Small press shops still feed and clear their presses by hand, and the operator's hands are near the die at every stroke. They need a five-axis robot arm, standing on its own control cabinet between two presses. It picks up a sheet blank, turns it over if the next die asks for that, lays it down level, and stays clear of the stroke.

The shop builds its own vacuum boom for each die, on an ISO 9409-1-50-4-M6 face. The air is full of oil mist and dust. The robot must share its stop chain with the press and the guard. If the mains fail, the blank must not fall.

The maker is a small machine builder. It has no permanent moulds or press dies for its own pieces, and two fitters with a hoist assemble each robot.

| Need | Target or limit |
|---|---|
| Volume | 200 a year |
| Load, boom included | 20 kg, centred 110 mm ahead of the boom face and 50 mm below its middle |
| Reach, turning axis to load centre | at least 1,450 mm, at 900 to 1,300 mm above the floor |
| Swing about the base | at least 300° |
| Blank | turned 180° about the vertical, and turned over |
| Level under full load | within 0.3° |
| Repeatability | ±0.2 mm |
| Pace | 8 blanks a minute |
| Stop from full speed | at rest within 0.6 s |
| Blank held after air fails | 30 s |
| Supply | three-phase 220 V, 4.5 kW; air at 6 bar |
| Surroundings | 5 to 40 °C |
| Floor space, door shut | 650 x 1,100 mm, M16 anchors |
| Mass | at most 350 kg |

**Design reasoning**

**Keeping a blank level at arm's length**

The blank always travels flat, except when it is turned over. So I need three axes to place it, one to turn it about the vertical and one to turn it over. Pitch at the wrist only has to stay level.

A motor at the wrist could do that. The load's centre is 288 mm ahead of the wrist pivot, so the motor would hold 20 x 9.81 x 0.288 = 57 N m, and about 65 N m with the wrist's own weight. That moment would also run back through the arm to the shoulder. Two parallelograms do the job without a motor and carry the moment to the turret, past the shoulder drive. I choose them.

The load's centre hangs 189 mm below the wrist pivot, so the brief's heights put the pivot at 1,089 to 1,489 mm. I put the shoulder at 1,410 mm, 180 ahead of the turning axis. At 1,450 mm reach the pivot is then 982 mm out from the shoulder. The elbow never opens closer than 45° to straight. Links of 500 and 550 would span only 970 mm there. Links of 610 and 650 span 1,164, which puts the load's centre at 180 + 1,164 + 288 = 1,632 mm.

**What each axis must carry**

Shoulder, arm level at full stretch: load and wrist together weigh about 29 kg, so 29 x 9.81 x 1.164 = 331 N m. The links, elbow drive and junction box add about 205 N m by estimated masses, so about 540 in all. A cycloidal reducer of 121 to 1 is rated 600 N m, and the 1.5 kW motor gives 7.2 x 121 x 0.75 = 653. The wrist motor would have added its 65 N m, and about 46 more for 4 kg of drive at the wrist. It would save the rods and levelling plate, about 40. That still makes about 610, over the rating.

Elbow, forearm level: 29 x 9.81 x 0.65 = 185 N m, plus about 20 for the forearm. The reducer is rated 245, and the 1 kW motor gives 3.2 x 126 x 0.75 = 302. I could drive the elbow from the turret through a crank and rod. That would take 8.3 kg off the elbow and save 46 N m at the shoulder, but it adds a third linkage beside the two I need. The motor goes on the forearm's boss.

Base: the loaded arm at full reach has an inertia of about 108 kg m², of which the load is 20 x 1.63² = 53. Reaching or leaving 150°/s (2.62 rad/s) in 0.4 s takes 108 x 2.62 / 0.4 = 707 N m, against a peak of 980. If the mains fail, the motor's brake closes at once and puts up to 10 x 36.5 x 92 / 28 = 1,200 N m on the reducer, whose shock rating has to be confirmed before release.

Blank, taken as 16 kg and 600 mm square: half a turn about the vertical in 1 s needs about 23 N m of 39. Turning over a blank of that mass and width needs about 17 of 24, including 20 x 9.81 x 0.05 = 10 for the hanging load. Strain wave units suit both, being short and light. The turn-over unit's bearing sees 196 N x 0.2 m = 39 N m at rest and is rated for 64. A blank that is turned over must lie wholly ahead of the boom face to clear the wrist. At 600 mm long its centre is then 390 mm from the bearing. I keep to the same 39 N m, so the load may be only 39 / 9.81 / 0.39 = 10 kg.

**A base with a hole through it**

Fourteen leads must follow a swing of 340°. Outside the turret they would need a large loop, so they go up the axis. The motor therefore stands 90 mm to one side and drives a hollow reducer through gears of 28 and 92 teeth, module 1.5. The leads fill 43% of a 43 mm bore. They are gripped on the cabinet floor and again on the turret, so about a metre of cable takes the twist.

The gears' backlash of 0.12 mm acts at 69 mm radius, ahead of a 36.5 to 1 reducer. At the load it is 0.12 / 69 / 36.5 x 1,632 = 0.08 mm.

If control is lost, a fin on the turret meets a steel horn just past either end of the swing. The horn is 22 mm wide at its root and 25 thick, and it is struck 47 mm above that. S355 of this thickness yields at 345 MPa, so the horn gives way at 345 x 25 x 22² / 4 / 47 = 22 kN. A bend of about 20° absorbs 370 J, the energy of the loaded arm at full speed. The horn is then replaced.

**Castings, rods and frame**

At 200 a year, with no permanent moulds, the arm's bodies are sand castings milled at their seats. That asks for draft, cored windows and bosses that can be fed. Base, turret and lower arm are ductile iron, for stiffness and strong threads. Forearm, levelling plate and wrist are A356, because their weight hangs furthest out.

Six M12 screws on a 48 mm radius hold the lower arm to its reducer. At the 1,500 N m peak each carries 1,500 / 0.048 / 6 = 5.2 kN by friction. A class 12.9 screw clamps with about 70 kN, which holds 8.4 kN at a friction of 0.12.

The levelling rods are 25 mm steel tube with a right-hand thread at one end and a left-hand thread at the other. Turning a tube matches its centres to the link beside it, so the castings need no close centre distance. The upper rod stands well off the levelling plate and twists it, so a cast rib 26 mm high ties its boss to the hub.

Gears are hobbed and case-hardened, shafts and sleeves turned. The turn-over bracket and tool head are milled from 6061. Motors, reducers, bearings, rod ends, drives and switchgear are bought.

The cabinet is the pedestal, as the brief asks. It is welded from 40 x 80 posts under a 20 mm top plate, closed with 1.5 mm folded panels, and bolted to a low stand. An emergency stop tips it with an estimated 2,300 N m. Over anchors 500 mm apart, two to a side, that is 2.3 kN each.

**Stopping, and holding the blank**

At a stop the controller ramps the arm down in 0.4 s. At 0.5 s the safety relay opens the contactors and closes the brakes, whatever the controller does. The shoulder brake holds 10 x 121 = 1,210 N m against 540.

The supply valve is open without current and the release valve stays shut, so the cups keep their vacuum. If air fails, a non-return valve leaves them on a 0.25 litre reservoir. A leak of 0.1 litre a minute costs 0.2 bar in 30 s, out of 0.8.

**Cables, building and service**

Conduit carries the upper leads over the elbow to a sealed box on the forearm. The elbow motor has two hanging conduits of its own. A spiral beside the wrist follows the flange.

The fitters weld, paint and join stand and cabinet, then slip the wired backplate in through the door. The turret is built upside down with its reducer, sleeve and base, then set on two pins. Shoulder drive, lower arm, forearm and levelling plate follow, then the wrist, built on a bench with its tool head, and last the rods, junction box and harness. An 8 mm pin through reamed holes finds the zero of each main axis again. The harness unplugs at a panel on the cabinet floor. Once its air hose and two earth leads are undone too, the arm lifts off with it.

**Check against the brief**

- Load: not yet met. By estimated masses the drive ratings cover it at rest, though the shoulder needs 90% of its rating just to hold still at full stretch; its mean load over a cycle has yet to be worked out. The flange unit's bearing also sees about 39 N m at rest, and its rating is to be confirmed. In a stop at full reach the turn-over unit's bearing may come up to its 64. If the base brake closes at once, the load slows at 1,200 / 108 x 1.63 = 18 m/s², and the bearing sees about 82 N m. That is too much: it takes a larger bearing or a weaker base brake.
- Reach: met, 1,632 mm; at 1,450 the load's centre goes from 800 to over 1,800 mm high.
- Swing: met, 340°. Turning: met, ±360°. Turning over: ±180°, but at full load met only for blanks up to about 220 mm long; at 600 mm the load falls to 10 kg. A question to the buyer: must blanks of 600 mm be turned over at full load? That would take a larger turn-over unit, which the model below still lacks, with a bearing for 20 x 9.81 x 0.39 = 77 N m at rest and more in a stop, and its extra weight would hang on a shoulder drive that has little to spare. The flange unit's bearing would see the same 77 N m, so that bearing and the level would have to be checked for it as well.
- Level: to be tested; I estimate just under 0.2°.
- Repeatability: to be tested; the base gears alone may use 0.08 mm.
- Pace: to be tested. A 175° swing takes 175 / 150 + 0.4 = 1.6 s of the 7.5 available. Swinging out loaded and back empty at full reach averages about 270 N m rms at the base, of its 390 rating.
- Stop: to be tested; the ramp is 0.4 s.
- Shared stop chain: drawn, to be proved with press and guard. One socket joins their stop circuits to the safety relay, and carries the press's top dead centre signal and the stroke permit.
- Holding the blank: to be tested with the user's cups.
- Supply: to be tested. The motors' ratings alone add up to 4.5 kW, so with losses and controls the limit holds only while they don't all work at full rating at once. One 6 mm hose brings the air at 6 bar; the ejector's vacuum is to be measured.
- Heat: to be tested. With 450 W lost inside and the fans at half their free flow, the air warms by about 10 K, to 50 °C in a shop at 40. The drives' limit must allow that.
- Oil mist and dust: open. The fans draw shop air over the drives through mats that stop dust but not fine oil mist. The cabinet needs a closed heat exchanger instead, which isn't in the model yet.
- Floor space: met, 588 x 990 mm over stop button, filter grille and feet.
- Mass: about 310 kg by estimate, to be weighed.
- Volume: 200 a year needs no permanent mould; not costed.

Two more weak spots remain. The limit between shoulder and elbow that protects the rods has a switch but no buffer behind it. If the arm runs past that switch, a rod can break and the loaded boom swings down on whoever is teaching it. No robot may be released until a buffered stop, which the model below still lacks, catches the forearm before the rods are struck or overloaded. Its place and strength have to be worked out: the only level pieces next to the forearm are the levelling plate and the wrist, and both would hand the blow on to the rods. And the wrist's pivot boss that lies lower in the mould is heavy behind a thin cheek. It relies on a chill in the mould, so I have the first castings X-rayed.

design.py (build123d, millimetres) builds the pieces and their assembly, and ends with product, the parts list, where each made piece names the folder of its shop programs. Its other words: bodies: what moves as one, the first standing still; joins: how the copies of a body hold; joints: a tree, each at 0 in the pose drawn; loops: pins that close a linkage; couples: gears, screws, belts and cables; cables: drawn only; order: each copy with the way it comes from, and how far; show: about six seconds of the product at work; stands: false if it is held, hung or bolted down; mounted: what a wall, door or bench holds; yearly: how many are made in a year; spec: the ratings, loads, sizes and flows of such a product; drives: what moves each axis; tools: tool points with their payload. Part 1 of 5:

FILE: design.py
"""Five-axis press-tending robot for 20 kg, on its control cabinet and stand."""
import functools
import math
from typing import NamedTuple

from build123d import *


# ---------------------------------------------------------------- axes and links
MOUNT_Z = 1160  # the cabinet's top
J1_Y = -45
J2_OUT, J2_UP = 180, 250
LOWER_ARM, FOREARM = 610, 650
LOWER_ARM_ANGLE, FOREARM_ANGLE = 115.5, -39.5
REAR_LEVER, REAR_LEVER_ANGLE = 175, 155  # lower parallelogram
TOP_LEVER, TOP_LEVER_ANGLE = 155, 48  # upper parallelogram
J4_OUT, J4_SEAT = 88, 20  # ahead of and below the wrist pivot
FLANGE_DROP, J5_DROP = 70, 49  # tool flange below the J4 seat, J5 below the tool flange
# Pieces of the arm are drawn with X along the link and Z toward the side of the rods.
ARM_SEAT = 44  # the lower arm lies on the outputs of J2 and J3 here
J2_BACK, J2_FORWARD, J3_RANGE = 32, 80, 110  # J2 from upright
FOREARM_RISE, FOREARM_DIP = 60, 55
LOWER_ROD_Z, UPPER_ROD_Z = 127.5, 79

# ---------------------------------------------------------------- standards
LEAD, RING_LEAD = 0.5, 1  # lead-in at every seat, and where an O-ring enters
PAD_DRAFT = 2
PITCH = {3: 0.5, 4: 0.7, 5: 0.8, 6: 1, 8: 1.25, 10: 1.5, 12: 1.75, 16: 2, 9.73: 0.907}
CLEAR = {3: 3.4, 4: 4.5, 5: 5.5, 6: 6.6, 8: 9, 10: 11, 12: 13.5, 16: 17.5}
CAP_HEAD = {3: 5.5, 4: 7, 5: 8.5, 6: 10, 8: 13, 10: 16, 12: 18, 16: 24}  # ISO 4762
NUT = {5: (8, 4.7, 6.2), 16: (24, 14.8, 19.6)}  # ISO 7040: across flats, height of the hexagon, height over the nylon ring
M16_WASHER = (17, 30, 3)  # ISO 7089, 300 HV
G18 = 9.73  # ISO 228 G1/8
PILOT_PLAY = 0.03  # comes off each spigot; its seat is H7
BALL_GRIP, CUP_GRIP = 0.02, 0.06  # of outer rings in aluminium: N7 and R7
DOWEL_GRIP = 0.02  # comes off the reamer for a pressed dowel
ZERO_PIN = 8  # a setting pin through two reamed holes finds the zero of J1, J2 and J3 again
SMALL_BUFFER, LARGE_BUFFER, BUFFER_STUD = (20, 5), (22, 8), 6  # polyurethane, on an M6 stud
OVERRUN = 3  # degrees from the end of the range of J2 or J3 to its buffer, and of their difference to its switch
ROD_EYE, ROD_BALL, ROD_BALL_W, ROD_EYE_W, ROD_STUD = 42, 28.6, 21, 15, 66  # ISO 12240-4 rod end, M16
MIN = (Align.CENTER, Align.CENTER, Align.MIN)
MAX = (Align.CENTER, Align.CENTER, Align.MAX)


def polar(r, angle, about=(0, 0)):
    return about[0] + r * math.cos(math.radians(angle)), about[1] + r * math.sin(math.radians(angle))


def ring(pcd, count, start=0, about=(0, 0)):
    return [polar(pcd / 2, start + 360 * k / count, about) for k in range(count)]


def grid(a, b, about=(0, 0)):
    return [(about[0] + i * a / 2, about[1] + j * b / 2) for i in (-1, 1) for j in (-1, 1)]


def top(z):
    return Plane.XY.offset(z)


def under(z):
    """A face that looks down. Its places keep their X; their Y is turned over."""
    return Plane((0, 0, z), x_dir=(1, 0, 0), z_dir=(0, 0, -1))


def over(places):
    return [(x, -y) for x, y in places]


class FaceSeal(NamedTuple):
    """An O-ring in a step between two faces, squeezed by a little under a quarter. room: to spread into, in cords, where a pilot fills its bore."""
    bore: float
    cord: float
    room: float = 0.4

    def depth(self):
        return {1.5: 1.15, 2: 1.55}[self.cord]

    def step(self, below=0):
        return self.bore + 2 * (1 + self.room) * self.cord, below + self.depth()


class Motor(NamedTuple):
    """An AC servo motor. Its face is z = 0, and its shaft points down."""
    frame: float
    body: float
    cap: float
    flange: float
    pilot: float
    pcd: float
    screw: float
    shaft: float
    reach: float
    key: float

    def holes(self, about=(0, 0), turn=0):
        return ring(self.pcd, 4, 45 + turn, about)


class Cycloid(NamedTuple):
    """A cycloidal reducer. Its output face is z = 0, and its input lies above."""
    flange: float
    body: float
    flange_from: float
    flange_to: float
    length: float
    case_holes: list
    case_screw: float
    output: float
    output_holes: list
    output_screw: float


MOTOR_130 = Motor(130, 108, 37, 12, 110, 145, 8, 22, 55, 8)
MOTOR_100 = Motor(100, 120, 35, 10, 95, 115, 8, 19, 55, 6)
MOTOR_60 = Motor(60, 66, 24, 7, 50, 70, 5, 14, 30, 5)
MOTOR_40 = Motor(40, 72, 20, 5, 30, 46, 4, 8, 25, 3)
HUB_HOLES = [polar(48, group + step) for group in (-90, 90) for step in (-35, 0, 35)]
J1_GEAR = Cycloid(190, 160, 22, 46, 65, ring(175, 16, 11.25), 8, 130, ring(96, 6), 12)
J2_GEAR = J1_GEAR._replace(output_holes=HUB_HOLES)
J3_GEAR = Cycloid(133, 113, 18, 36, 62, ring(123, 12, 15), 5, 92, ring(64, 6), 10)
J1_RATIO, J2_RATIO, J3_RATIO, J4_RATIO, J5_RATIO = 36.5, 121, 126, 50, 100
MODULE, PINION_TEETH, WHEEL_TEETH, BACKLASH = 1.5, 28, 92, 0.12  # the two pilots change the backlash by 0.02 at most
J1_CENTRES = MODULE * (PINION_TEETH + WHEEL_TEETH) / 2
J1_MOTOR_ANGLE, J1_MOTOR_Z = 80, 162
J1_MOTOR_AT = polar(J1_CENTRES, J1_MOTOR_ANGLE)
J2_MOTOR_X, J3_MOTOR_Z, J3_MOTOR_TURN = 96, -60, 90
REAR_PIN, TOP_PIN = polar(REAR_LEVER, REAR_LEVER_ANGLE), polar(TOP_LEVER, TOP_LEVER_ANGLE)
SEAL_D, SEAL_OD, SEAL_W = 40, 55, 7  # DIN 3760, at the elbow
SLEEVE_D, DECK_SEAL_OD, DECK_SEAL_W = 48, 62, 8  # DIN 3760, on the cable sleeve
MOTOR_130_SEAL, MOTOR_100_SEAL, WAY_SEAL, SLEEVE_SEAL = FaceSeal(MOTOR_130.pilot, 2), FaceSeal(MOTOR_100.pilot, 1.5), FaceSeal(20, 2, 0), FaceSeal(66, 2, 0)


# ---------------------------------------------------------------- features that the pieces share
class Holes(NamedTuple):
    """Holes that enter at a face. kind: drill, ream or tap. seat: a counterbore's diameter and depth. lead: the depth of a cone at the mouth."""
    face: Plane
    at: list
    d: float
    depth: float
    kind: str = "drill"
    through: bool = False
    seat: tuple = ()
    lead: float = 0

    def core(self):
        return round((self.d - PITCH[self.d]) * 20 + 0.01) / 20

    def drilled(self):
        return self.depth + 2.5 * PITCH[self.d]

    def profile(self):
        r = self.d / 2
        mouth = [(self.seat[0] / 2, 0), (self.seat[0] / 2, -self.seat[1]), (r, -self.seat[1] - self.lead)] if self.seat else [(r + self.lead, 0), (r, -self.lead)] if self.lead else [(r, 0)]
        if self.kind == "tap" and not self.through:
            return [(0, 0), *mouth, (r, -self.depth), (self.core() / 2, -self.depth), (self.core() / 2, -self.drilled()), (0, -self.drilled())]
        if self.kind == "ream" and not self.through:
            return [(0, 0), *mouth, (r, -self.depth), (r - 0.14, -self.depth), (r - 0.14, -self.depth - 2), (0, -self.depth - 2)]
        return [(0, 0), *mouth, (r, -self.depth), (0, -self.depth)]

    def threads(self):
        ends = [[list(self.face.from_local_coords((x, y, z))) for z in (0, -self.depth)] for x, y in self.at]
        return [{"male": False, "d": self.d, "pitch": PITCH[self.d], "from": [round(v, 3) for v in a], "to": [round(v, 3) for v in b]} for a, b in ends]

    def places(self, lift=0):
        """Where the screws bear: lift above the face, or on the floor of the counterbore."""
        return [self.face.location * Pos(x, y, lift - (self.seat[1] if self.seat else 0)) for x, y in self.at]


class Bore(NamedTuple):
    """A stepped seat; steps are (diameter, depth below the face). Each step's mouth has a lead-in."""
    face: Plane
    at: list
    steps: list
    lead: float = LEAD

    def profile(self):
        points, above = [(0, 0)], 0
        for d, depth in self.steps:
            points += [(d / 2 + self.lead, -above), (d / 2, -above - self.lead), (d / 2, -depth)]
            above = depth
        return [*points, (0, -above)]


def vent(face, depth):
    """A way into a grease room, tapped for its plug."""
    return Holes(face, [(0, 0)], 6.8, depth, through=True), Holes(face, [(0, 0)], 8, 11, "tap")


def turned(profile):
    """A solid of revolution about Z, from (radius, z) points."""
    with BuildPart() as solid:
        with BuildSketch(Plane.XZ):
            with BuildLine():
                Polyline(*profile, close=True)
            make_face()
        revolve(axis=Axis.Z)
    return solid.part


def cut(*features):
    for feature in features:
        tool = turned(feature.profile())
        with Locations(*[feature.face.location * Pos(x, y) for x, y in feature.at]):
            add(tool, mode=Mode.SUBTRACT)


def boss(r, root, face, at=(0, 0), stock=0, draft=3):
    """A cast boss along Z, of radius r at its face; stock lengthens it for the pattern."""
    way, slope = math.copysign(1, face - root), math.tan(math.radians(draft))
    return turned([(0, root), (r + abs(face - root) * slope, root), (r - stock * slope, face + way * stock), (0, face + way * stock)]).moved(Pos(*at))


def pad(a, b, corner, root, face, at=(0, 0), stock=0, draft=PAD_DRAFT):
    """A cast pad along Z, a by b at its face."""
    way, slope = math.copysign(1, face - root), math.tan(math.radians(draft))
    with BuildPart() as solid:
        for z, grow in ((root, abs(face - root) * slope), (face + way * stock, -stock * slope)):
            with BuildSketch(top(z)):
                with Locations(at):
                    RectangleRounded(a + 2 * grow, b + 2 * grow, corner + grow)
        loft(ruled=True)
    return solid.part


def lug(outline, parting, *ends, draft=PAD_DRAFT):
    """A cast lug along Z, which has its outline at the parting and draws in toward its ends."""
    with BuildPart() as solid:
        for z in sorted((parting, *ends)):
            with BuildSketch(top(z)):
                Polygon(*outline, align=None)
                if z != parting:
                    offset(amount=-abs(z - parting) * math.tan(math.radians(draft)), kind=Kind.INTERSECTION)
        loft(ruled=True)
    return solid.part


class Finger(NamedTuple):
    """A stop that hangs from the inner face of the lower arm, with a buffer on each side; X runs out from the joint, and z is the middle of the buffers."""
    place: Location
    radial: float
    width: float
    tip: float
    z: float
    buffer: tuple

    def half(self):
        return self.width / 2 + (self.z - self.tip) * math.tan(math.radians(PAD_DRAFT))

    def reach(self):
        return self.half() + self.buffer[1]

    def body(self, root):
        return pad(self.radial, self.width, 1, root, self.tip, draft=PAD_DRAFT).moved(self.place)

    def threads(self):
        sides = [Plane(self.place * Rot(0, 0, turn) * Pos(0, self.half(), self.z) * Rot(-90 - PAD_DRAFT, 0, 0)) for turn in (0, 180)]
        return [Holes(side, [(0, 0)], 6, BUFFER_STUD + 1.5, "tap") for side in sides]


class Link(NamedTuple):
    """A link seen from the side: two round ends, and the edges between them. leave: the angles at which the edges leave the ends."""
    length: float
    hub: float
    head: float
    upper: list
    lower: list
    leave: tuple

    def outline(self, z, inset):
        hub, head, far = self.hub - inset, self.head - inset, (self.length, 0)
        a, b, c, d = self.leave
        with BuildSketch(top(z)) as sketch:
            with BuildLine():
                Spline(polar(hub, a), *[(x, y - inset) for x, y in self.upper], polar(head, b, far), tangents=[polar(1, a - 90), polar(1, b - 90)])
                ThreePointArc(polar(head, b, far), polar(head, 0, far), polar(head, c, far))
                Spline(polar(head, c, far), *[(x, y + inset) for x, y in self.lower[::-1]], polar(hub, d), tangents=[polar(1, c - 90), polar(1, d - 90)])
                ThreePointArc(polar(hub, d), polar(hub, 180), polar(hub, a))
            make_face()
        return sketch.sketch

    def lofted(self, levels):
        """levels: (z, inset from the outline)."""
        with BuildPart() as solid:
            loft([self.outline(z, inset) for z, inset in levels], ruled=True)
        return solid.part


# ---------------------------------------------------------------- base
BASE, BASE_T, BASE_BOLT_SQUARE, BASE_PAD_Z, J1_SEAT_Z = 260, 28, 220, 34, 30
SLEEVE_BORE, SLEEVE_FLANGE, SLEEVE_FLANGE_T, SLEEVE_TOP = 43, 70, 4, 136
BASE_DOWEL_AT = [(-BASE_BOLT_SQUARE / 2, 0), (BASE_BOLT_SQUARE / 2, 0)]
SLEEVE_Z = J1_SEAT_Z - SLEEVE_SEAL.depth() - SLEEVE_FLANGE_T
BASE_SEAT = Bore(top(BASE_PAD_Z), [(0, 0)], [(J1_GEAR.output, BASE_PAD_Z - J1_SEAT_Z), (SLEEVE_FLANGE, BASE_PAD_Z - SLEEVE_Z), (SLEEVE_BORE + 1, BASE_PAD_Z)])
BASE_BOLTS = Holes(top(BASE_T), grid(BASE_BOLT_SQUARE, BASE_BOLT_SQUARE), CLEAR[16], BASE_T, through=True, seat=(26, 2))
PIN_COLLAR = (12, 1.5)  # of the diamond pin, caught between the top plate and the base's countersink
BASE_DOWELS = Holes(under(0), BASE_DOWEL_AT, 10, BASE_T, "ream", True, lead=3)
BASE_SCREWS = Holes(under(0), J1_GEAR.output_holes, CLEAR[12], J1_SEAT_Z, through=True, seat=(20, 13))
BASE_PAD_R = 74
# The turret's fin meets a buffer of the stop block just past either end of the range. The block stands on the cabinet's top, behind the base.
J1_RANGE, J1_STOP_ANGLE = 170, 171
J1_STOP_R, J1_STOP_T, J1_STOP_FOOT, J1_STOP_PITCH = 145, 25, (140, 25), 100
HORN, HORN_ROOT, HORN_TOP, J1_BUFFER_Z = 14, 22, 82, 72
J1_STOP_AT = [(way * J1_STOP_PITCH / 2, J1_STOP_R) for way in (-1, 1)]
J1_STOP_SCREWS = Holes(Plane((0, J1_STOP_FOOT[1], J1_STOP_T / 2), x_dir=(1, 0, 0), z_dir=(0, 1, 0)), [(x, 0) for x, y in J1_STOP_AT], CLEAR[12], J1_STOP_FOOT[1], through=True)
HORN_SIDES = [Plane((way * HORN / 2, J1_BUFFER_Z, J1_STOP_T / 2), x_dir=(0, 1, 0), z_dir=(way, 0, 0)) for way in (1, -1)]
HORN_THREAD = Holes(HORN_SIDES[0], [(0, 0)], 6, HORN, "tap", True)
J1_ZERO_AT = (85, 60)  # with the arm toward the door
BASE_ZERO = Holes(top(BASE_T), [J1_ZERO_AT], ZERO_PIN, BASE_T, "ream", True)


def base_body(stock=0):
    with BuildPart() as body:
        add(pad(BASE - 2, BASE - 2, 6, -stock, BASE_T))
        add(boss(BASE_PAD_R, BASE_T, BASE_PAD_Z, stock=stock, draft=20))
        fillet(body.edges().filter_by(GeomType.CIRCLE).sort_by(SortBy.RADIUS)[-1], 4)
    return body.part


def make_base():
    with BuildPart() as base:
        add(base_body())
        cut(BASE_SEAT, BASE_BOLTS, BASE_DOWELS, BASE_SCREWS, BASE_ZERO)
    return base.part


def stop_block_outline():
    foot, high = J1_STOP_FOOT
    side = [(foot / 2, 0), (foot / 2, high), (HORN_ROOT / 2, high), (HORN / 2, HORN_TOP - SMALL_BUFFER[0] - 2), (HORN / 2, HORN_TOP)]
    with BuildSketch() as sketch:
        Polygon(*side, *[(-x, y) for x, y in side[::-1]], align=None)
        fillet(sketch.vertices().group_by(Axis.Y)[1], 5)
    return sketch.sketch


def make_stop_block():
    with BuildPart() as block:
        extrude(stop_block_outline(), J1_STOP_T)
        cut(J1_STOP_SCREWS, HORN_THREAD)
    return block.part


# ---------------------------------------------------------------- turret (J1 on its origin, at the mounting face)
SKIRT_R, SKIRT_Z, DECK_Z = 97.5, J1_SEAT_Z + J1_GEAR.flange_to, 132
GEAR_ROOM_D, GEAR_ROOM_Z = 148, 120
J2_CASE_X = J2_GEAR.flange_to - ARM_SEAT
HOUSING_R, BRACKET_X, BRACKET_FOOT_Z = 100, -101, 112
BRACKET_Y = -J2_OUT - REAR_PIN[0]
BRACKET_PAD, BRACKET_SCREW_AT, BRACKET_DOWEL_AT = (88, 28, 8), [-30, 0, 30], [-15, 15]
STOP_Z, STOP_H, STOP_HALF, STOP_NOSE_X = J2_UP + 104, 26, 15, -26  # the lower arm's finger meets this block in front, and a pad on the chin at the back
STOP_R, FRONT_STOP_ANGLE, BACK_STOP_ANGLE = STOP_Z + STOP_H / 2 - J2_UP, 90 - J2_FORWARD - OVERRUN, 90 + J2_BACK + OVERRUN
J2_FINGER = Finger(Location(), STOP_H, 28, 3, 15, LARGE_BUFFER)
J2_FINGER = J2_FINGER._replace(place=Rot(0, 0, 90 - FRONT_STOP_ANGLE) * Pos(STOP_R, STOP_HALF + J2_FINGER.reach()))
FIN_FROM, FIN_TO, FIN_Z, FIN_ROOT_HALF = 104, J1_STOP_R + 13, J1_BUFFER_Z - 12, 24  # under the neck
FIN = [(-FIN_FROM, 104), (-FIN_TO, 126), (-FIN_TO, FIN_Z), (-FIN_FROM, FIN_Z)]
FIN_ROOT = [(-100, 116), (-186, 140), (-FIN_TO - 4, HORN_TOP + 4), (-100, HORN_TOP + 4)]  # it passes over the horn, and runs out into the chin on both sides
ZERO_TAB, ZERO_TAB_Z = (22, 16, 3), 98
J2_PAD, J2_PAD_X = MOTOR_130.frame + 3, 72
ALONG_X = Plane.YZ  # X of this plane is the turret's Y, and its Y is up
FROM_LEFT = lambda x: Plane((x, 0, 0), x_dir=(0, -1, 0), z_dir=(-1, 0, 0))  # its X is forward, and its Y is up
# J1 motor's tower and the collar round the cable way, across X: x, y from, y to, underside
TOWER_ROWS = [(-58, 34, 66, 104), (-38, 16, 158, 96), (-26, -22, 160, 94), (J2_CASE_X, -32, 164, 88), (26, -22, 158, 89), (38, 13, 155, 90), (70, 16, 146, 92), (90, 112, 140, 108)]
CABLE_WAY = SLEEVE_BORE + 2
# the neck from the side, as (y, z), at the parting; it draws in toward its own middle on the side of the shoulder motor
NECK = [(-50, 82), (-102, 82), (-140, 104), (-190, 138), (-236, 170), (-180, 200), (-92, 270), (-72, 170), (-50, 128)]
CHIN = [(-50, 82), (-102, 82), (-140, 104), (-184, 134), (-180, 146), (-135, 152), (-100, 138), (-50, 128)]
J1_SEAT = Bore(under(SKIRT_Z), [(0, 0)], [(J1_GEAR.body, 20), (GEAR_ROOM_D, GEAR_ROOM_Z - SKIRT_Z), (DECK_SEAL_OD, GEAR_ROOM_Z - SKIRT_Z + DECK_SEAL_W),
                                          (SLEEVE_D + 3, SLEEVE_TOP + 2 - SKIRT_Z), (CABLE_WAY, J1_MOTOR_Z + 1 - SKIRT_Z)], RING_LEAD)
PINION_ROOM_R, PINION_ROOM_Z = 26, 96  # cored
J1_CASE_THREADS = Holes(under(SKIRT_Z), over(J1_GEAR.case_holes), 8, 13, "tap")
J1_MOTOR_SEAT = Bore(top(J1_MOTOR_Z), [J1_MOTOR_AT], [MOTOR_130_SEAL.step(), (MOTOR_130.pilot, 8)])
J1_MOTOR_THREADS = Holes(top(J1_MOTOR_Z), MOTOR_130.holes(J1_MOTOR_AT, J1_MOTOR_ANGLE), 8, 15, "tap")
J2_SEAT = Bore(FROM_LEFT(J2_CASE_X), [(J2_OUT, J2_UP)], [(J2_GEAR.body, 20)], RING_LEAD)
J2_CASE_THREADS = Holes(FROM_LEFT(J2_CASE_X), [(J2_OUT + x, J2_UP + y) for x, y in J2_GEAR.case_holes], 8, 13, "tap")
J2_MOTOR_SEAT = Bore(ALONG_X.offset(J2_MOTOR_X), [(-J2_OUT, J2_UP)], [MOTOR_130_SEAL.step(), (MOTOR_130.pilot, 8)])
J2_MOTOR_THREADS = Holes(ALONG_X.offset(J2_MOTOR_X), MOTOR_130.holes((-J2_OUT, J2_UP)), 8, 15, "tap")
J2_ROOM = [(0, J2_CASE_X), (76, J2_CASE_X), (75, 26), (52, 58), (51, J2_MOTOR_X), (0, J2_MOTOR_X)]  # cored grease room
BRACKET_THREADS = Holes(FROM_LEFT(BRACKET_X), [(-BRACKET_Y + u, BRACKET_FOOT_Z) for u in BRACKET_SCREW_AT], 10, 18, "tap")
BRACKET_DOWELS = Holes(FROM_LEFT(BRACKET_X), [(-BRACKET_Y + u, BRACKET_FOOT_Z) for u in BRACKET_DOWEL_AT], 8 - DOWEL_GRIP, 16, "ream")
DECK_R, DECK_RISE = 84, 5
J1_GREASE = Holes(top(DECK_Z + DECK_RISE), [(-46, -20), (46, -20)], 10, DECK_Z + DECK_RISE - GEAR_ROOM_Z, "tap", True, (20, DECK_RISE + 1))  # in and out
J1_ZERO = Holes(top(ZERO_TAB_Z + ZERO_TAB[1] / 2 + 1), [J1_ZERO_AT], ZERO_PIN, ZERO_TAB[1] + 2, "ream", True)
J2_ZERO = Holes(FROM_LEFT(STOP_NOSE_X), [(J2_OUT, J2_UP + STOP_R)], ZERO_PIN, 54, "ream", True)  # with the lower arm upright


def pad_side(turn):
    """A drafted side of the shoulder motor's pad: 0 is the rear and 90 the top."""
    half = J2_PAD / 2 + (J2_MOTOR_X - J2_PAD_X) * math.tan(math.radians(PAD_DRAFT))
    return Plane(ALONG_X.location * Pos(-J2_OUT, J2_UP, J2_PAD_X) * Rot(0, 0, turn) * Pos(half, 0) * Rot(0, 90 - PAD_DRAFT, 0))


J2_VENT = vent(pad_side(90), 17)
CLIP_THREAD, TURRET_EARTH = Holes(pad_side(0), [(0, 34)], 6, 10, "tap"), Holes(pad_side(0), [(0, -34)], 5, 8, "tap")


def across_x(sections, corner):
    """A body through outlines (x, [(y, z), ...]) with rounded corners."""
    with BuildPart() as solid:
        for x, points in sections:
            with BuildSketch(ALONG_X.offset(x)) as outline:
                Polygon(*points, align=None)
                if corner:
                    fillet(outline.vertices(), corner)
        loft(ruled=not corner)
    return solid.part


def drawn_in(points, toward, share):
    return [(y + (toward[0] - y) * share, z + (toward[1] - z) * share) for y, z in points]


def front_stop():
    """Its nose reaches over the reducer's flange, and its root runs down into the housing."""
    side = lambda draft, low, high: [(-J2_OUT + way * (STOP_HALF - draft), STOP_Z + z) for way, z in ((-1, low), (1, low), (1, high), (-1, high))]
    nose = across_x([(STOP_NOSE_X, side(1, 1, STOP_H - 1)), (J2_CASE_X, side(0, 0, STOP_H))], 0)
    return [nose, across_x([(J2_CASE_X, side(0, -24, STOP_H)), (18, side(0.7, -24, STOP_H - 1)), (38, side(1.5, -24, -16))], 0)]


def fin():
    """A wedge, whose flanks lie flat on the buffers."""
    gap = math.radians(180 - J1_STOP_ANGLE)
    half = lambda r: r * math.tan(gap) - (HORN / 2 + SMALL_BUFFER[1]) / math.cos(gap)
    with BuildPart() as wedge:
        add(lug(FIN, J2_CASE_X, -HORN, HORN).moved(ALONG_X.location))
        with BuildSketch():
            Polygon(*[(way * half(r), -r) for way, r in ((1, FIN_FROM - 4), (-1, FIN_FROM - 4), (-1, FIN_TO + 4), (1, FIN_TO + 4))], align=None)
        extrude(amount=DECK_Z, dir=(0, 0, 1), mode=Mode.INTERSECT)
    return wedge.part


def back_stop():
    """A pad on the chin, square to the finger's rear buffer"""
    face, half = J2_FINGER.reach(), STOP_H / 2 + 2
    at_stop = FROM_LEFT(0).location * Pos(J2_OUT, J2_UP) * Rot(0, 0, BACK_STOP_ANGLE) * J2_FINGER.place
    return lug([(-half, face), (half, face), (half, face + 26), (-half, face + 26)], -J2_CASE_X, -STOP_NOSE_X).moved(at_stop)


@functools.cache
def turret_body():
    shoulder = ALONG_X.location * Pos(-J2_OUT, J2_UP)
    with BuildPart() as body:
        add(turned([(0, SKIRT_Z), (SKIRT_R, SKIRT_Z), (SKIRT_R, 116), (SKIRT_R - 3, 124), (DECK_R, DECK_Z), (0, DECK_Z + DECK_RISE)]))
        add(turned([(0, J2_CASE_X), (HOUSING_R, J2_CASE_X), (HOUSING_R - 0.6, 24), (95, 33), (78, 52), (64, 62), (0, 62)]).moved(shoulder))
        add(pad(J2_PAD, J2_PAD, 20, 20, J2_MOTOR_X, draft=PAD_DRAFT).moved(shoulder))
        add(across_x([(J2_CASE_X, NECK), (24, drawn_in(NECK, (-110, 170), 0.03)), (44, drawn_in(NECK, (-110, 170), 0.12)), (60, drawn_in(NECK, (-110, 170), 0.3))], 14))
        add(across_x([(-58, drawn_in(CHIN, (-62, 108), 0.55)), (-34, drawn_in(CHIN, (-62, 108), 0.22)), (J2_CASE_X, CHIN)], 4))
        add(across_x([(x, [(y0, z), (y1, z), (y1, J1_MOTOR_Z), (y0, J1_MOTOR_Z)]) for x, y0, y1, z in TOWER_ROWS], 0))
        add(pad(*BRACKET_PAD, 50, -BRACKET_X, (-BRACKET_Y, BRACKET_FOOT_Z)).moved(FROM_LEFT(0).location))
        add([*front_stop(), back_stop(), fin()])
        add(across_x([(J2_CASE_X + way * FIN_ROOT_HALF, drawn_in(FIN_ROOT, (-125, 118), 0.45 * abs(way))) for way in (-1, 0, 1)], 0))
        add(pad(*ZERO_TAB, 56, J1_ZERO_AT[0] + ZERO_TAB[0] / 2, (J1_ZERO_AT[1], ZERO_TAB_Z)).moved(ALONG_X.location))
    return body.part


def make_turret():
    with BuildPart() as turret:
        add(turret_body())
        add(turned(J2_ROOM).moved(ALONG_X.location * Pos(-J2_OUT, J2_UP)), mode=Mode.SUBTRACT)
        add(boss(PINION_ROOM_R, PINION_ROOM_Z, J1_MOTOR_Z, J1_MOTOR_AT, draft=0), mode=Mode.SUBTRACT)
        cut(J1_SEAT, J1_CASE_THREADS, J1_MOTOR_SEAT, J1_MOTOR_THREADS, J1_GREASE, J1_ZERO, J2_ZERO)
        cut(J2_SEAT, J2_CASE_THREADS, J2_MOTOR_SEAT, J2_MOTOR_THREADS, *J2_VENT, BRACKET_THREADS, BRACKET_DOWELS, CLIP_THREAD, TURRET_EARTH)
    return turret.part


# ---------------------------------------------------------------- lower arm (J2 on its origin)
LOWER_LINK = Link(LOWER_ARM, 105, 64, [(100, 94), (200, 88), (300, 93), (400, 100), (490, 96), (560, 81)],
                  [(110, -82), (200, -56), (290, -36), (360, -26), (430, -24), (495, -33), (548, -49)], (86, 68, -103, -80))
LOWER_PARTING, LOWER_CROWN, HUB_FACE, ARM_PAD = 58, 100, 110, ARM_SEAT - 4
LOWER_LEVELS = [(ARM_SEAT, 3), (47, 0.4), (LOWER_PARTING, 0), (74, 0.5), (79, 3), (81, 10), (89, 13), (92, 21), (98, 27), (LOWER_CROWN, 34)]
LOWER_ROOM_LEVELS = [(51, 8), (73, 8), (84, 22), (92, 37)]
HOLDER_AT = (360, 40)
LOWER_WINDOWS, LOWER_WINDOW_D = [(170, 10), HOLDER_AT, (490, 26)], 44  # core prints
HUB_R, HUB_PAD_R, HEAD_R, HEAD_PAD_R, STUB_FLANGE, STUB_SEAT = 62, 74, 50, 55, 84, 66
ELBOW = (LOWER_ARM, 0)
BUTTRESS, BUTTRESS_Z = [(-17, -58), (STOP_H / 2 + 2, -17), (STOP_H / 2 + 2, 17), (-36, 34)], (36, 74)  # roots the finger of J2 in the rim, and a rib ties that to the hub
J3_FINGER_R, J3_FINGER_ANGLE = 98, 140
J3_FINGER = Finger(Pos(*ELBOW) * Rot(0, 0, J3_FINGER_ANGLE) * Pos(J3_FINGER_R, 0), 24, 22, 12, 23, SMALL_BUFFER)
J3_ZERO_R, J3_ZERO_ANGLE, J3_ZERO_FOLD = 97, -45, -135  # on the forearm, and with the forearm at this angle to the lower arm
LOWER_ZEROS = Holes(under(ARM_SEAT), over([(STOP_R, 0), polar(J3_ZERO_R, J3_ZERO_ANGLE + J3_ZERO_FOLD, ELBOW)]), ZERO_PIN, LOWER_ROOM_LEVELS[0][0] - ARM_SEAT, "ream", True)
HUB_SEAT = Bore(under(ARM_PAD), [(0, 0)], [(J2_GEAR.output, ARM_SEAT - ARM_PAD), WAY_SEAL.step(ARM_SEAT - ARM_PAD)])
HEAD_SEAT = Bore(under(ARM_PAD), [ELBOW], [(J3_GEAR.output, ARM_SEAT - ARM_PAD), WAY_SEAL.step(ARM_SEAT - ARM_PAD)])
HUB_SCREWS = Holes(top(HUB_FACE), HUB_HOLES, CLEAR[12], HUB_FACE - ARM_SEAT, through=True, seat=(20, 14))
HUB_GREASE = Holes(top(HUB_FACE), [(0, 0)], 10, 14, "tap", seat=(18, 3))
HUB_GREASE_WAY = Holes(top(HUB_FACE), [(0, 0)], 8.5, HUB_FACE - ARM_SEAT, through=True)
STUB_POCKET = Bore(top(LOWER_CROWN + 1), [ELBOW], [(STUB_FLANGE, LOWER_CROWN + 1 - STUB_SEAT), WAY_SEAL.step(LOWER_CROWN + 1 - STUB_SEAT)])
HEAD_SCREWS = Holes(top(STUB_SEAT), [(LOWER_ARM + x, y) for x, y in J3_GEAR.output_holes], CLEAR[10], STUB_SEAT - ARM_SEAT, through=True)
HEAD_WAY = Holes(top(STUB_SEAT), [ELBOW], 16, STUB_SEAT - ARM_SEAT, through=True)  # left by the screw that holds the casting on the mill, and sealed at both ends
HOLDER_THREAD = Holes(top(LOWER_CROWN + 2), [HOLDER_AT], 8, 10, "tap", True)
STAY_PITCH = 36  # of the two screws of a cable stay
LOWER_STAY_AT = (296, 58)
LOWER_STAY_THREADS = Holes(under(ARM_SEAT), over([(LOWER_STAY_AT[0], LOWER_STAY_AT[1] + way * STAY_PITCH / 2) for way in (-1, 1)]), 6, LOWER_ROOM_LEVELS[0][0] - ARM_SEAT, "tap", True)


@functools.cache
def lower_arm_body(stock=0):
    with BuildPart() as body:
        add(LOWER_LINK.lofted(LOWER_LEVELS))
        add(boss(HUB_R, 96, HUB_FACE, stock=stock, draft=40))
        add(boss(HEAD_R, 80, LOWER_CROWN + 1, ELBOW, stock, 10))
        add(boss(12, 96, LOWER_CROWN + 2, HOLDER_AT, draft=20))
        add(boss(HUB_PAD_R, 46, ARM_PAD, stock=stock, draft=20))
        add(boss(HEAD_PAD_R, 46, ARM_PAD, ELBOW, stock, 20))
        add(lug(BUTTRESS, LOWER_PARTING, *BUTTRESS_Z).moved(J2_FINGER.place))
        add([J2_FINGER.body(BUTTRESS_Z[0] + 1), J3_FINGER.body(ARM_SEAT + 1)])
    return body.part


@functools.cache
def lower_arm_room(prints=0):
    with BuildPart() as room:
        add(LOWER_LINK.lofted(LOWER_ROOM_LEVELS))
        Cylinder(66, 2 * HUB_FACE, mode=Mode.SUBTRACT)
        with Locations(ELBOW):
            Cylinder(62, 2 * HUB_FACE, mode=Mode.SUBTRACT)
        with Locations(J2_FINGER.place):
            Box(STOP_R, J2_FINGER.width, 2 * HUB_FACE, align=(Align.MAX, Align.CENTER, Align.CENTER), mode=Mode.SUBTRACT)
        with Locations(J3_FINGER.place):  # the wall is twice as thick under this finger
            Cylinder(42, LOWER_PARTING + 1, align=MIN, mode=Mode.SUBTRACT)
        for at in LOWER_WINDOWS:
            add(boss(LOWER_WINDOW_D / 2, 54, ARM_SEAT - 1, at, prints))
    return room.part


def make_lower_arm():
    with BuildPart() as arm:
        add(lower_arm_body())
        add(lower_arm_room(), mode=Mode.SUBTRACT)
        cut(HUB_SEAT, HEAD_SEAT, HUB_SCREWS, HUB_GREASE, HUB_GREASE_WAY, STUB_POCKET, HEAD_SCREWS, HEAD_WAY, HOLDER_THREAD, LOWER_STAY_THREADS, LOWER_ZEROS, *J2_FINGER.threads(), *J3_FINGER.threads())
    return arm.part


# ---------------------------------------------------------------- forearm (J3 on its origin)
FORE_LINK = Link(FOREARM, 80, 32, [(110, 74), (220, 66), (350, 56), (480, 44), (580, 36)],
                 [(100, -41), (160, -22), (240, -16), (400, -16), (520, -22), (590, -28)], (88, 87, -92, -58))
FORE_HALF, J3_CASE_Z, BOX_PAD_Y, BOX_PAD_X = 40, ARM_SEAT - J3_GEAR.flange_to, 100, (20, 200)
mirrored = lambda levels: [(-z, inset) for z, inset in levels[:0:-1]] + levels
FORE_LEVELS = mirrored([(0, 0), (27, 0.7), (32, 3), (34, 8), (38, 10), (FORE_HALF - 0.5, 15)])
FORE_ROOM_LEVELS = [(-32, 16), (-26, 7), (26, 7), (32, 16)]
FORE_WINDOWS, FORE_WINDOW_D = [(140, 22), (330, 20), (520, 9)], 26  # core prints
NOSE, NOSE_R, NOSE_BORE, WRIST_BEARING = (FOREARM, 0), 27, 37, (20, 42, 12)  # ISO 15 bearing 6004
BEARING_PROUD = 0.5  # the bearings stand out of the nose, so the wrist's pads pass the casting
NOSE_HALF = FORE_HALF - BEARING_PROUD
J3_SEAT = Bore(top(FORE_HALF), [(0, 0)], [(J3_GEAR.flange + 4, FORE_HALF - J3_CASE_Z), (J3_GEAR.body, FORE_HALF - ARM_SEAT + J3_GEAR.length + 1)], RING_LEAD)
J3_CASE_THREADS = Holes(top(J3_CASE_Z), J3_GEAR.case_holes, 5, 14, "tap")
J3_MOTOR_SEAT = Bore(under(J3_MOTOR_Z), [(0, 0)], [MOTOR_100_SEAL.step(), (MOTOR_100.pilot, 7)])
J3_MOTOR_THREADS = Holes(under(J3_MOTOR_Z), MOTOR_100.holes(), 8, 17, "tap")
J3_ROOM_R, J3_BOSS_R, J3_VENT_Z = 44, 76, -46  # cored grease room
J3_VENTS = [vent(Plane(Rot(0, 0, turn) * Pos(J3_BOSS_R + 1, 0, J3_VENT_Z) * Rot(0, 90, 0)), J3_BOSS_R + 2 - J3_ROOM_R) for turn in (180, 270)]  # in and out
NOSE_SEATS = [Bore(face, [NOSE], [(WRIST_BEARING[1] - BALL_GRIP, WRIST_BEARING[2] - BEARING_PROUD), (NOSE_BORE, NOSE_HALF)]) for face in (top(NOSE_HALF), under(-NOSE_HALF))]
BOX_PADS = Plane((0, BOX_PAD_Y, 0), x_dir=(1, 0, 0), z_dir=(0, 1, 0))
BOX_THREADS = Holes(BOX_PADS, [(x, z) for x in BOX_PAD_X for z in (-16, 16)], 6, 12, "tap")
# two ears meet the buffers of the lower arm's finger, folded and stretched
FOLDED = J3_FINGER_ANGLE + LOWER_ARM_ANGLE - FOREARM_ANGLE
EAR_FACE, EAR_Z = J3_FINGER.reach(), (-6, 35)
EARS = [(FOLDED + OVERRUN, [(70, EAR_FACE), (110, EAR_FACE), (110, 38), (48, 58)]), (FOLDED - J3_RANGE - OVERRUN, [(70, -EAR_FACE), (58, -48), (108, -EAR_FACE - 8), (108, -EAR_FACE)])]
J3_ZERO = Holes(top(EAR_Z[1]), [polar(J3_ZERO_R, J3_ZERO_ANGLE)], ZERO_PIN, EAR_Z[1] - EAR_Z[0], "ream", True)
# holes that hold the casting down on the mill, in a pad of the box and in a lug that then takes a cable tie
TIE_LUG_AT, TIE_LUG_HALF = (520, 50), 5
TIE_LUG = [(TIE_LUG_AT[0] + x, TIE_LUG_AT[1] + y) for x, y in ((-22, -13), (22, -15), (7, 10), (-7, 10))]
FORE_CLAMP_HOLES = [Holes(top(half), [at], 6.8, 2 * half, through=True) for at, half in (((BOX_PAD_X[1], 76), 26), (TIE_LUG_AT, TIE_LUG_HALF))]
FORE_STAY_AT = (0, -63)  # on the motor's boss
FORE_STAY_THREADS = Holes(under(J3_MOTOR_Z), over([(FORE_STAY_AT[0] + way * STAY_PITCH / 2, FORE_STAY_AT[1]) for way in (-1, 1)]), 6, 13, "tap")
# The linkage switch lies on the far side, behind the nose, and looks at a vane on the wrist; LINK_SWITCH_R: from the pivot to its active face
LINK_SWITCH, LINK_SWITCH_R, LINK_SWITCH_FACE, LINK_SWITCH_HOLES = (52, 30, 14), 50, 15, [(-28, -10), (-28, 10)]
LINK_SWITCH_PLACE = Pos(FOREARM - LINK_SWITCH_R, 0) * under(FORE_LEVELS[0][0]).location
LINK_SWITCH_THREADS = Holes(Plane(LINK_SWITCH_PLACE), LINK_SWITCH_HOLES, 4, 9, "tap", True)


@functools.cache
def forearm_body(stock=0):
    with BuildPart() as body:
        add(FORE_LINK.lofted(FORE_LEVELS))
        add(boss(75, 20, FORE_HALF, stock=stock, draft=8))
        add(boss(J3_BOSS_R, -20, J3_MOTOR_Z, stock=stock, draft=3))
        for way in (1, -1):
            add(boss(NOSE_R, 24 * way, NOSE_HALF * way, NOSE, stock, 10))
        for turn, outline in EARS:
            add(lug(outline, 0, *EAR_Z).moved(Rot(0, 0, turn)))
        add(lug(TIE_LUG, 0, -TIE_LUG_HALF, TIE_LUG_HALF))
        for x in BOX_PAD_X:
            for z, draft in ((-26, 1), (0, 0), (26, 1)):
                with BuildSketch(top(z)):
                    y = BOX_PAD_Y + stock * (1.4 - 0.4 * draft)
                    root, tip = 26 - draft, 26 - draft - (y - 58) * 12 / (BOX_PAD_Y - 58)
                    Polygon((x - root, 58), (x + root, 58), (x + tip, y), (x - tip, y), align=None)
            loft(ruled=True)
    return body.part


@functools.cache
def forearm_room(prints=0):
    with BuildPart() as room:
        add(FORE_LINK.lofted(FORE_ROOM_LEVELS))
        Cylinder(78, 4 * FORE_HALF, mode=Mode.SUBTRACT)
        with Locations(NOSE):
            Cylinder(30, 4 * FORE_HALF, mode=Mode.SUBTRACT)
        for at in FORE_WINDOWS:
            add(boss(FORE_WINDOW_D / 2, -28, -FORE_HALF - 1, at, prints))
    return room.part


def make_forearm():
    with BuildPart() as arm:
        add(forearm_body())
        add(forearm_room(), mode=Mode.SUBTRACT)
        Cylinder(J3_ROOM_R, 2 * -J3_MOTOR_Z, mode=Mode.SUBTRACT)
        cut(J3_SEAT, J3_CASE_THREADS, J3_MOTOR_SEAT, J3_MOTOR_THREADS, *J3_VENTS[0], *J3_VENTS[1], *NOSE_SEATS, BOX_THREADS, J3_ZERO, *FORE_CLAMP_HOLES, FORE_STAY_THREADS, LINK_SWITCH_THREADS)
    return arm.part


# ---------------------------------------------------------------- levelling plate (J3 on its origin, X forward, Y up)
PLATE_IN, PLATE_PARTING, PLATE_OUT, PLATE_WEB, PLATE_HUB_IN, PLATE_FACE = 143, 150, 160, 154, 103, 162
PLATE_RIM, PLATE_HUB_R, PIN_BOSS_R, PLATE_CROWN = 19, 43, 17, (-35, 118)
# A rib on the arm side ties the upper rod's long boss to the hub. Its sides are given from the lever's line: the lower one, and the upper one at the hub and at the boss
LEVER_RIB_Z, LEVER_RIB_LOW, LEVER_RIB_AT_HUB, LEVER_RIB_AT_BOSS, LEVER_RIB_R = 117, -10, 32, 14, 3
TAPER = (30, 55, 17)  # ISO 355 bearing 32006
TAPER_SEATS = (128, 134)  # the backs of the two cups
BALL_SEAT = ROD_BALL_W / 2 + M16_WASHER[2]  # a hard washer lies between each rod's ball and the aluminium
REAR_BOSS_Z, TOP_BOSS_Z = LOWER_ROD_Z + BALL_SEAT, UPPER_ROD_Z + BALL_SEAT
PLATE_SEAT_IN = Bore(under(PLATE_HUB_IN), [(0, 0)], [(TAPER[1] - CUP_GRIP, TAPER_SEATS[0] - PLATE_HUB_IN), (49, TAPER_SEATS[1] - PLATE_HUB_IN)])
PLATE_SEAT_OUT = Bore(top(PLATE_FACE), [(0, 0)], [(TAPER[1] - CUP_GRIP, PLATE_FACE - TAPER_SEATS[1])])
CAP_THREADS = Holes(top(PLATE_FACE), ring(70, 8, 22.5), 5, 11, "tap")
REAR_PIN_HOLE = Holes(under(REAR_BOSS_Z), over([REAR_PIN]), 16.1, PLATE_FACE - REAR_BOSS_Z, "ream", True)
TOP_PIN_THREAD = Holes(under(TOP_BOSS_Z), over([TOP_PIN]), 16, 32, "tap")

TOP_PIN_WAY = Holes(under(TOP_BOSS_Z), over([TOP_PIN]), 6.8, PLATE_OUT - TOP_BOSS_Z, through=True, seat=(13.5, 48), lead=2)  # left by the screw that holds the casting on the mill


def plate_outline(z, grow):
    with BuildSketch(top(z)) as sketch:
        with BuildLine():
            Polyline(REAR_PIN, (0, -8), TOP_PIN)
            ThreePointArc(TOP_PIN, PLATE_CROWN, REAR_PIN)
        make_face()
        offset(amount=grow)
        if grow < 0:
            fillet(sketch.vertices(), 6)
    return sketch.sketch


def lever_rib():
    outline = [(0, LEVER_RIB_LOW), (TOP_LEVER, LEVER_RIB_LOW), (TOP_LEVER, LEVER_RIB_AT_BOSS), (0, LEVER_RIB_AT_HUB)]
    with BuildPart() as rib:
        add(lug(outline, PLATE_IN + 1, LEVER_RIB_Z, draft=3))
        fillet(rib.edges().group_by(Axis.Z)[0].sort_by(SortBy.LENGTH)[-2:], LEVER_RIB_R)
    return rib.part.moved(Rot(0, 0, TOP_LEVER_ANGLE))


@functools.cache
def levelling_plate_body(stock=0):
    with BuildPart() as body:
        loft([plate_outline(z, PLATE_RIM - inset) for z, inset in ((PLATE_IN, 0.4), (PLATE_PARTING, 0), (PLATE_OUT - 3, 0.4), (PLATE_OUT, 3.5))], ruled=True)
        loft([plate_outline(PLATE_WEB, -6), plate_outline(PLATE_OUT, -1)], ruled=True, mode=Mode.SUBTRACT)
        add(boss(PLATE_HUB_R, PLATE_PARTING, PLATE_HUB_IN, stock=stock, draft=2))
        add(boss(PLATE_HUB_R + 1, PLATE_PARTING, PLATE_FACE, stock=stock, draft=3))
        add(boss(PIN_BOSS_R - 1, PLATE_IN + 1, TOP_BOSS_Z, TOP_PIN, stock, 2))
        add(boss(PIN_BOSS_R - 1, PLATE_IN + 1, REAR_BOSS_Z, REAR_PIN, stock, 10))
        add(boss(PIN_BOSS_R - 2, PLATE_WEB - 1, PLATE_FACE, REAR_PIN, stock, 3))
        add(lever_rib())
        fillet(body.edges(Select.NEW).filter_by_position(Axis.Z, PLATE_IN - 0.1, PLATE_IN + 0.1), LEVER_RIB_R)
    return body.part


def make_levelling_plate():
    with BuildPart() as plate:
        add(levelling_plate_body())
        cut(PLATE_SEAT_IN, PLATE_SEAT_OUT, CAP_THREADS, REAR_PIN_HOLE, TOP_PIN_THREAD, TOP_PIN_WAY)
    return plate.part


# ---------------------------------------------------------------- wrist (pivot on its origin, X forward, Y up)
WRIST_HALF, CHEEK_IN, CHEEK_PAD, PIVOT_FACE, PIVOT_R = 56, 46, FORE_HALF + PILOT_PLAY, 60, 27
CHEEK_PAD_R, CHEEK_RAMP = 13, 35  # the pads bear on the inner rings alone, and their cones lead the wrist onto the nose
WRIST_FRONT, WRIST_BACK, WRIST_FLOOR, WRIST_RIM, WRIST_WALL = 146, 34, -2, 14, 10
WRIST_LUG_Z = UPPER_ROD_Z - BALL_SEAT
J4_CASE_HOLES = ring(96, 8, 22.5)
WRIST_UNDER = Plane((J4_OUT, -J4_SEAT, 0), x_dir=(1, 0, 0), z_dir=(0, -1, 0))
J4_BORE = Bore(WRIST_UNDER, [(0, 0)], [(MOTOR_60.pilot, J4_SEAT + WRIST_FLOOR)])
J4_CASE_THREADS = Holes(WRIST_UNDER, J4_CASE_HOLES, 5, 11.5, "tap")
J4_MOTOR_THREADS = Holes(WRIST_UNDER, MOTOR_60.holes(), 5, J4_SEAT + WRIST_FLOOR, "tap", True)
PIVOT_HOLE = Holes(top(PIVOT_FACE), [(0, 0)], WRIST_BEARING[0], 2 * PIVOT_FACE, "ream", True, lead=1)
LUG_THREAD = Holes(top(WRIST_LUG_Z), [TOP_PIN], 16, WRIST_LUG_Z - CHEEK_IN, "tap", True)
J4_KEY_WAY = vent(Plane(Pos(J4_OUT + 9, -11) * under(-WRIST_HALF).location), WRIST_HALF - 20)  # for the key of the reducer's clamp hub, and then plugged
WRIST_EARTH = Holes(under(-WRIST_HALF), over([(56, -11)]), 5, 9, "tap")
WRIST_CLIP_THREAD = Holes(under(-WRIST_HALF), over([(56, 5)]), 6, WRIST_HALF - CHEEK_IN, "tap", True)
VANE_DOWEL = Holes(under(-PIVOT_FACE), [(20, 0)], 4 - DOWEL_GRIP, PIVOT_FACE - CHEEK_IN, "ream", True)
NEAR_CHEEK = [(0, -J4_SEAT), (WRIST_FRONT, -J4_SEAT), (WRIST_FRONT, 134), (92, 134), (-12, 14)]
FAR_CHEEK = [(0, -J4_SEAT), (WRIST_FRONT, -J4_SEAT), (WRIST_FRONT, WRIST_RIM), (0, WRIST_RIM)]


def near_cheek_outline():
    with BuildSketch() as sketch:
        Polygon(*NEAR_CHEEK, align=None)
        fillet(sketch.vertices().group_by(Axis.Y)[-1].sort_by(Axis.X)[-1], 28)
        fillet(sketch.vertices().group_by(Axis.Y)[-1].sort_by(Axis.X)[0], 22)
    return sketch.sketch


def wrist_middle(stock):
    """The floor and the front wall, between the cheeks."""
    with BuildPart() as middle:
        with BuildSketch(Plane.YZ.offset(WRIST_BACK)):
            seat = -J4_SEAT - stock
            Polygon((WRIST_FLOOR - 2, CHEEK_IN), (seat, CHEEK_IN), (seat - 0.4 * stock, 0), (seat, -CHEEK_IN), (WRIST_FLOOR - 2, -CHEEK_IN), align=None)
        extrude(amount=WRIST_FRONT + 1 - WRIST_BACK, dir=(1, 0, 0))
        add(pad(MOTOR_60.frame, MOTOR_60.frame, 4, -4, 0, stock=stock, draft=10).moved(Plane((J4_OUT, WRIST_FLOOR, 0), x_dir=(1, 0, 0), z_dir=(0, 1, 0)).location))
        with BuildSketch(Plane.YZ.offset(WRIST_FRONT - WRIST_WALL)):  # the front wall sweeps up to the tall cheek
            with BuildLine():
                Polyline((WRIST_RIM, -16), (WRIST_RIM, -CHEEK_IN), (-J4_SEAT, -CHEEK_IN), (-J4_SEAT, CHEEK_IN), (84, CHEEK_IN))
                ThreePointArc((84, CHEEK_IN), (34, 27), (WRIST_RIM, -16))
            make_face()
        extrude(amount=WRIST_WALL + 1, dir=(1, 0, 0))
        with BuildSketch(Plane.XZ):  # draft on the front
            Polygon((0, CHEEK_IN), (0, -CHEEK_IN), (WRIST_FRONT, -CHEEK_IN), (WRIST_FRONT + 1, 0), (WRIST_FRONT, CHEEK_IN), align=None)
        extrude(amount=100, both=True, mode=Mode.INTERSECT)
    return middle.part


@functools.cache
def wrist_body(stock=0):
    with BuildPart() as body:
        with BuildSketch(top(CHEEK_IN)):
            add(near_cheek_outline())
        extrude(amount=WRIST_HALF - CHEEK_IN, dir=(0, 0, 1), taper=2)
        with BuildSketch(top(-CHEEK_IN)):
            Polygon(*FAR_CHEEK, align=None)
        extrude(amount=WRIST_HALF - CHEEK_IN, dir=(0, 0, -1), taper=2)
        add(wrist_middle(stock))
        for way in (1, -1):
            add(boss(PIVOT_R - 1, CHEEK_IN * way, PIVOT_FACE * way, stock=stock))
            add(boss(CHEEK_PAD_R, CHEEK_IN * way, CHEEK_PAD * way, stock=stock, draft=CHEEK_RAMP))
        add(boss(PIN_BOSS_R - 2, WRIST_HALF, WRIST_LUG_Z, TOP_PIN, stock, 8))
        add(pad(TOP_LEVER - 54, 8, 3, WRIST_HALF, WRIST_HALF + 6, (TOP_LEVER / 2 + 14, 5), draft=25).moved(Rot(0, 0, TOP_LEVER_ANGLE)))
    return body.part


def make_wrist():
    with BuildPart() as wrist:
        add(wrist_body())
        cut(J4_BORE, J4_CASE_THREADS, J4_MOTOR_THREADS, *J4_KEY_WAY, WRIST_EARTH, WRIST_CLIP_THREAD, VANE_DOWEL, PIVOT_HOLE, LUG_THREAD)
    return wrist.part


# ---------------------------------------------------------------- gears of J1, sleeve, shafts and caps
WHEEL_Z, WHEEL_T, WHEEL_BORE, PINION_Z, PINION_T, PINION_HUB = 99, 16, 56, 98, 19, 34
PINION_LENGTH, PINION_RECESS, END_WASHER = J1_MOTOR_Z - 7 - PINION_Z, (29, 8), (28, 2)  # the shaft ends short of the washer, which draws the pinion onto the shaft's shoulder
WHEEL_SCREW_AT = ring(70, 6)
WHEEL_SCREWS = Holes(top(WHEEL_T), WHEEL_SCREW_AT, CLEAR[5], WHEEL_T, through=True, seat=(9.5, 6))
key_top = lambda motor: motor.shaft / 2 + 0.4 * motor.key  # DIN 6885


class Turned(NamedTuple):
    """A turned piece: its outside and its bore as (radius, z), z rising."""
    outside: list
    inside: list = []

    def profile(self):
        ends = self.inside[::-1] or [(0, self.outside[-1][1]), (0, self.outside[0][1])]
        return [*self.outside, *ends]


def shaft(*steps, start=0, lead=LEAD):
    """Outside through (diameter, z of its end) steps, with a lead-in on each outer corner."""
    points, z = [], start
    for k, (d, end) in enumerate(steps):
        before, after = steps[k - 1][0] if k else 0, steps[k + 1][0] if k + 1 < len(steps) else 0
        points += [(d / 2 - lead, z), (d / 2, z + lead)] if d - before > 2 * lead else [(d / 2, z)]
        points += [(d / 2, end - lead), (d / 2 - lead, end)] if d - after > 2 * lead else [(d / 2, end)]
        z = end
    return points


def hollow(*steps, start=0):
    """Bore through (diameter, z of its end) steps, with a lead-in on each mouth; a diameter of 0 is solid."""
    points, z = [], start
    for k, (d, end) in enumerate(steps):
        before, after = steps[k - 1][0] if k else math.inf, steps[k + 1][0] if k + 1 < len(steps) else math.inf
        points += [(d / 2 + LEAD, z), (d / 2, z + LEAD)] if before > d > 0 else [(d / 2, z)]
        points += [(d / 2, end - LEAD), (d / 2 + LEAD, end)] if after > d > 0 else [(d / 2, end)]
        z = end
    return points


def gear_outline(teeth):
    pitch_r = MODULE * teeth / 2
    base_r, tip_r, root_r = pitch_r * math.cos(math.radians(20)), pitch_r + MODULE, pitch_r - 1.25 * MODULE
    involute = lambda r: math.degrees(math.tan(a := math.acos(min(base_r / r, 1))) - a)
    half = lambda r: math.degrees((math.pi * MODULE - BACKLASH) / 4 / pitch_r) + involute(pitch_r) - involute(r)
    radii = (root_r, pitch_r, tip_r)
    with BuildSketch() as sketch:
        with BuildLine():
            for k in range(teeth):
                middle, step = 360 * k / teeth, 360 / teeth
                ThreePointArc(*[polar(r, middle - half(r)) for r in radii])
                Line(polar(tip_r, middle - half(tip_r)), polar(tip_r, middle + half(tip_r)))
                ThreePointArc(*[polar(r, middle + half(r)) for r in radii[::-1]])
                Line(polar(root_r, middle + half(root_r)), polar(root_r, middle + step - half(root_r)))
        make_face()
    return sketch.sketch


def make_centre_gear():
    with BuildPart() as gear:
        extrude(gear_outline(WHEEL_TEETH), WHEEL_T)
        add(turned(Turned(hollow((WHEEL_BORE, WHEEL_T))).profile()), mode=Mode.SUBTRACT)
        cut(WHEEL_SCREWS)
    return gear.part


def make_pinion():
    with BuildPart() as pinion:
        extrude(gear_outline(PINION_TEETH), PINION_T)
        Cylinder(PINION_HUB / 2, PINION_LENGTH, align=MIN)
        add(turned(Turned(hollow(PINION_RECESS, (MOTOR_130.shaft, PINION_LENGTH))).profile()), mode=Mode.SUBTRACT)
        Box(key_top(MOTOR_130) + 0.2, MOTOR_130.key, PINION_LENGTH, align=(Align.MIN, Align.CENTER, Align.MIN), mode=Mode.SUBTRACT)
    return pinion.part


SLEEVE_LENGTH, SEAL_ENTRY, SEAL_LEAD = SLEEVE_TOP - SLEEVE_Z, 44.5, 4.8  # DIN 3760 lead-in of 20 degrees for the seal's lip
SLEEVE = Turned([*shaft((SLEEVE_FLANGE - 0.1, SLEEVE_FLANGE_T), (SLEEVE_D, SLEEVE_LENGTH))[:-2], (SLEEVE_D / 2, SLEEVE_LENGTH - SEAL_LEAD), (SEAL_ENTRY / 2, SLEEVE_LENGTH)], hollow((SLEEVE_BORE, SLEEVE_LENGTH)))
STUB_FLANGE_T, STUB_END, STUB_NUT = 12, 159, (45, 7)  # DIN 981 KM6
STUB = Turned(shaft((STUB_FLANGE - PILOT_PLAY, STUB_FLANGE_T), (SEAL_D, TAPER_SEATS[0] - TAPER[2] - STUB_SEAT), (TAPER[0], STUB_END - STUB_SEAT)))
STUB_SCREWS = Holes(top(STUB_FLANGE_T), J3_GEAR.output_holes, CLEAR[10], STUB_FLANGE_T, through=True)
CAP_T, CAP_SPIGOT = 8, 2
BEARING_CAP = Turned(shaft((TAPER[1] - 0.2, 0), (2 * PLATE_HUB_R, CAP_T), start=-CAP_SPIGOT))
CAP_SCREWS = Holes(top(CAP_T), CAP_THREADS.at, CLEAR[5], CAP_T, through=True)
CAP_HOLDER_THREAD = Holes(top(CAP_T), [(0, 0)], 8, CAP_T + CAP_SPIGOT, "tap", True)
PIVOT_HEAD, PIVOT_HEAD_T, PIVOT_LENGTH = 50, 14, 2 * PIVOT_FACE - 1
WRIST_SHAFT = Turned([(0.5 * PIVOT_HEAD - 2, -PIVOT_HEAD_T), (0.5 * PIVOT_HEAD, 2 - PIVOT_HEAD_T), *shaft((PIVOT_HEAD, 0), (WRIST_BEARING[0] - 0.02, PIVOT_LENGTH), start=-PIVOT_HEAD_T, lead=1)[2:]])
WRIST_SHAFT_THREAD = Holes(top(PIVOT_LENGTH), [(0, 0)], 8, 19, "tap")
SPACER_LENGTH = 2 * (FORE_HALF - WRIST_BEARING[2])
SPACER_D, SPACER_COLLAR = 26, 20  # between the inner rings; its collar keeps it in line in the nose until the shaft is in
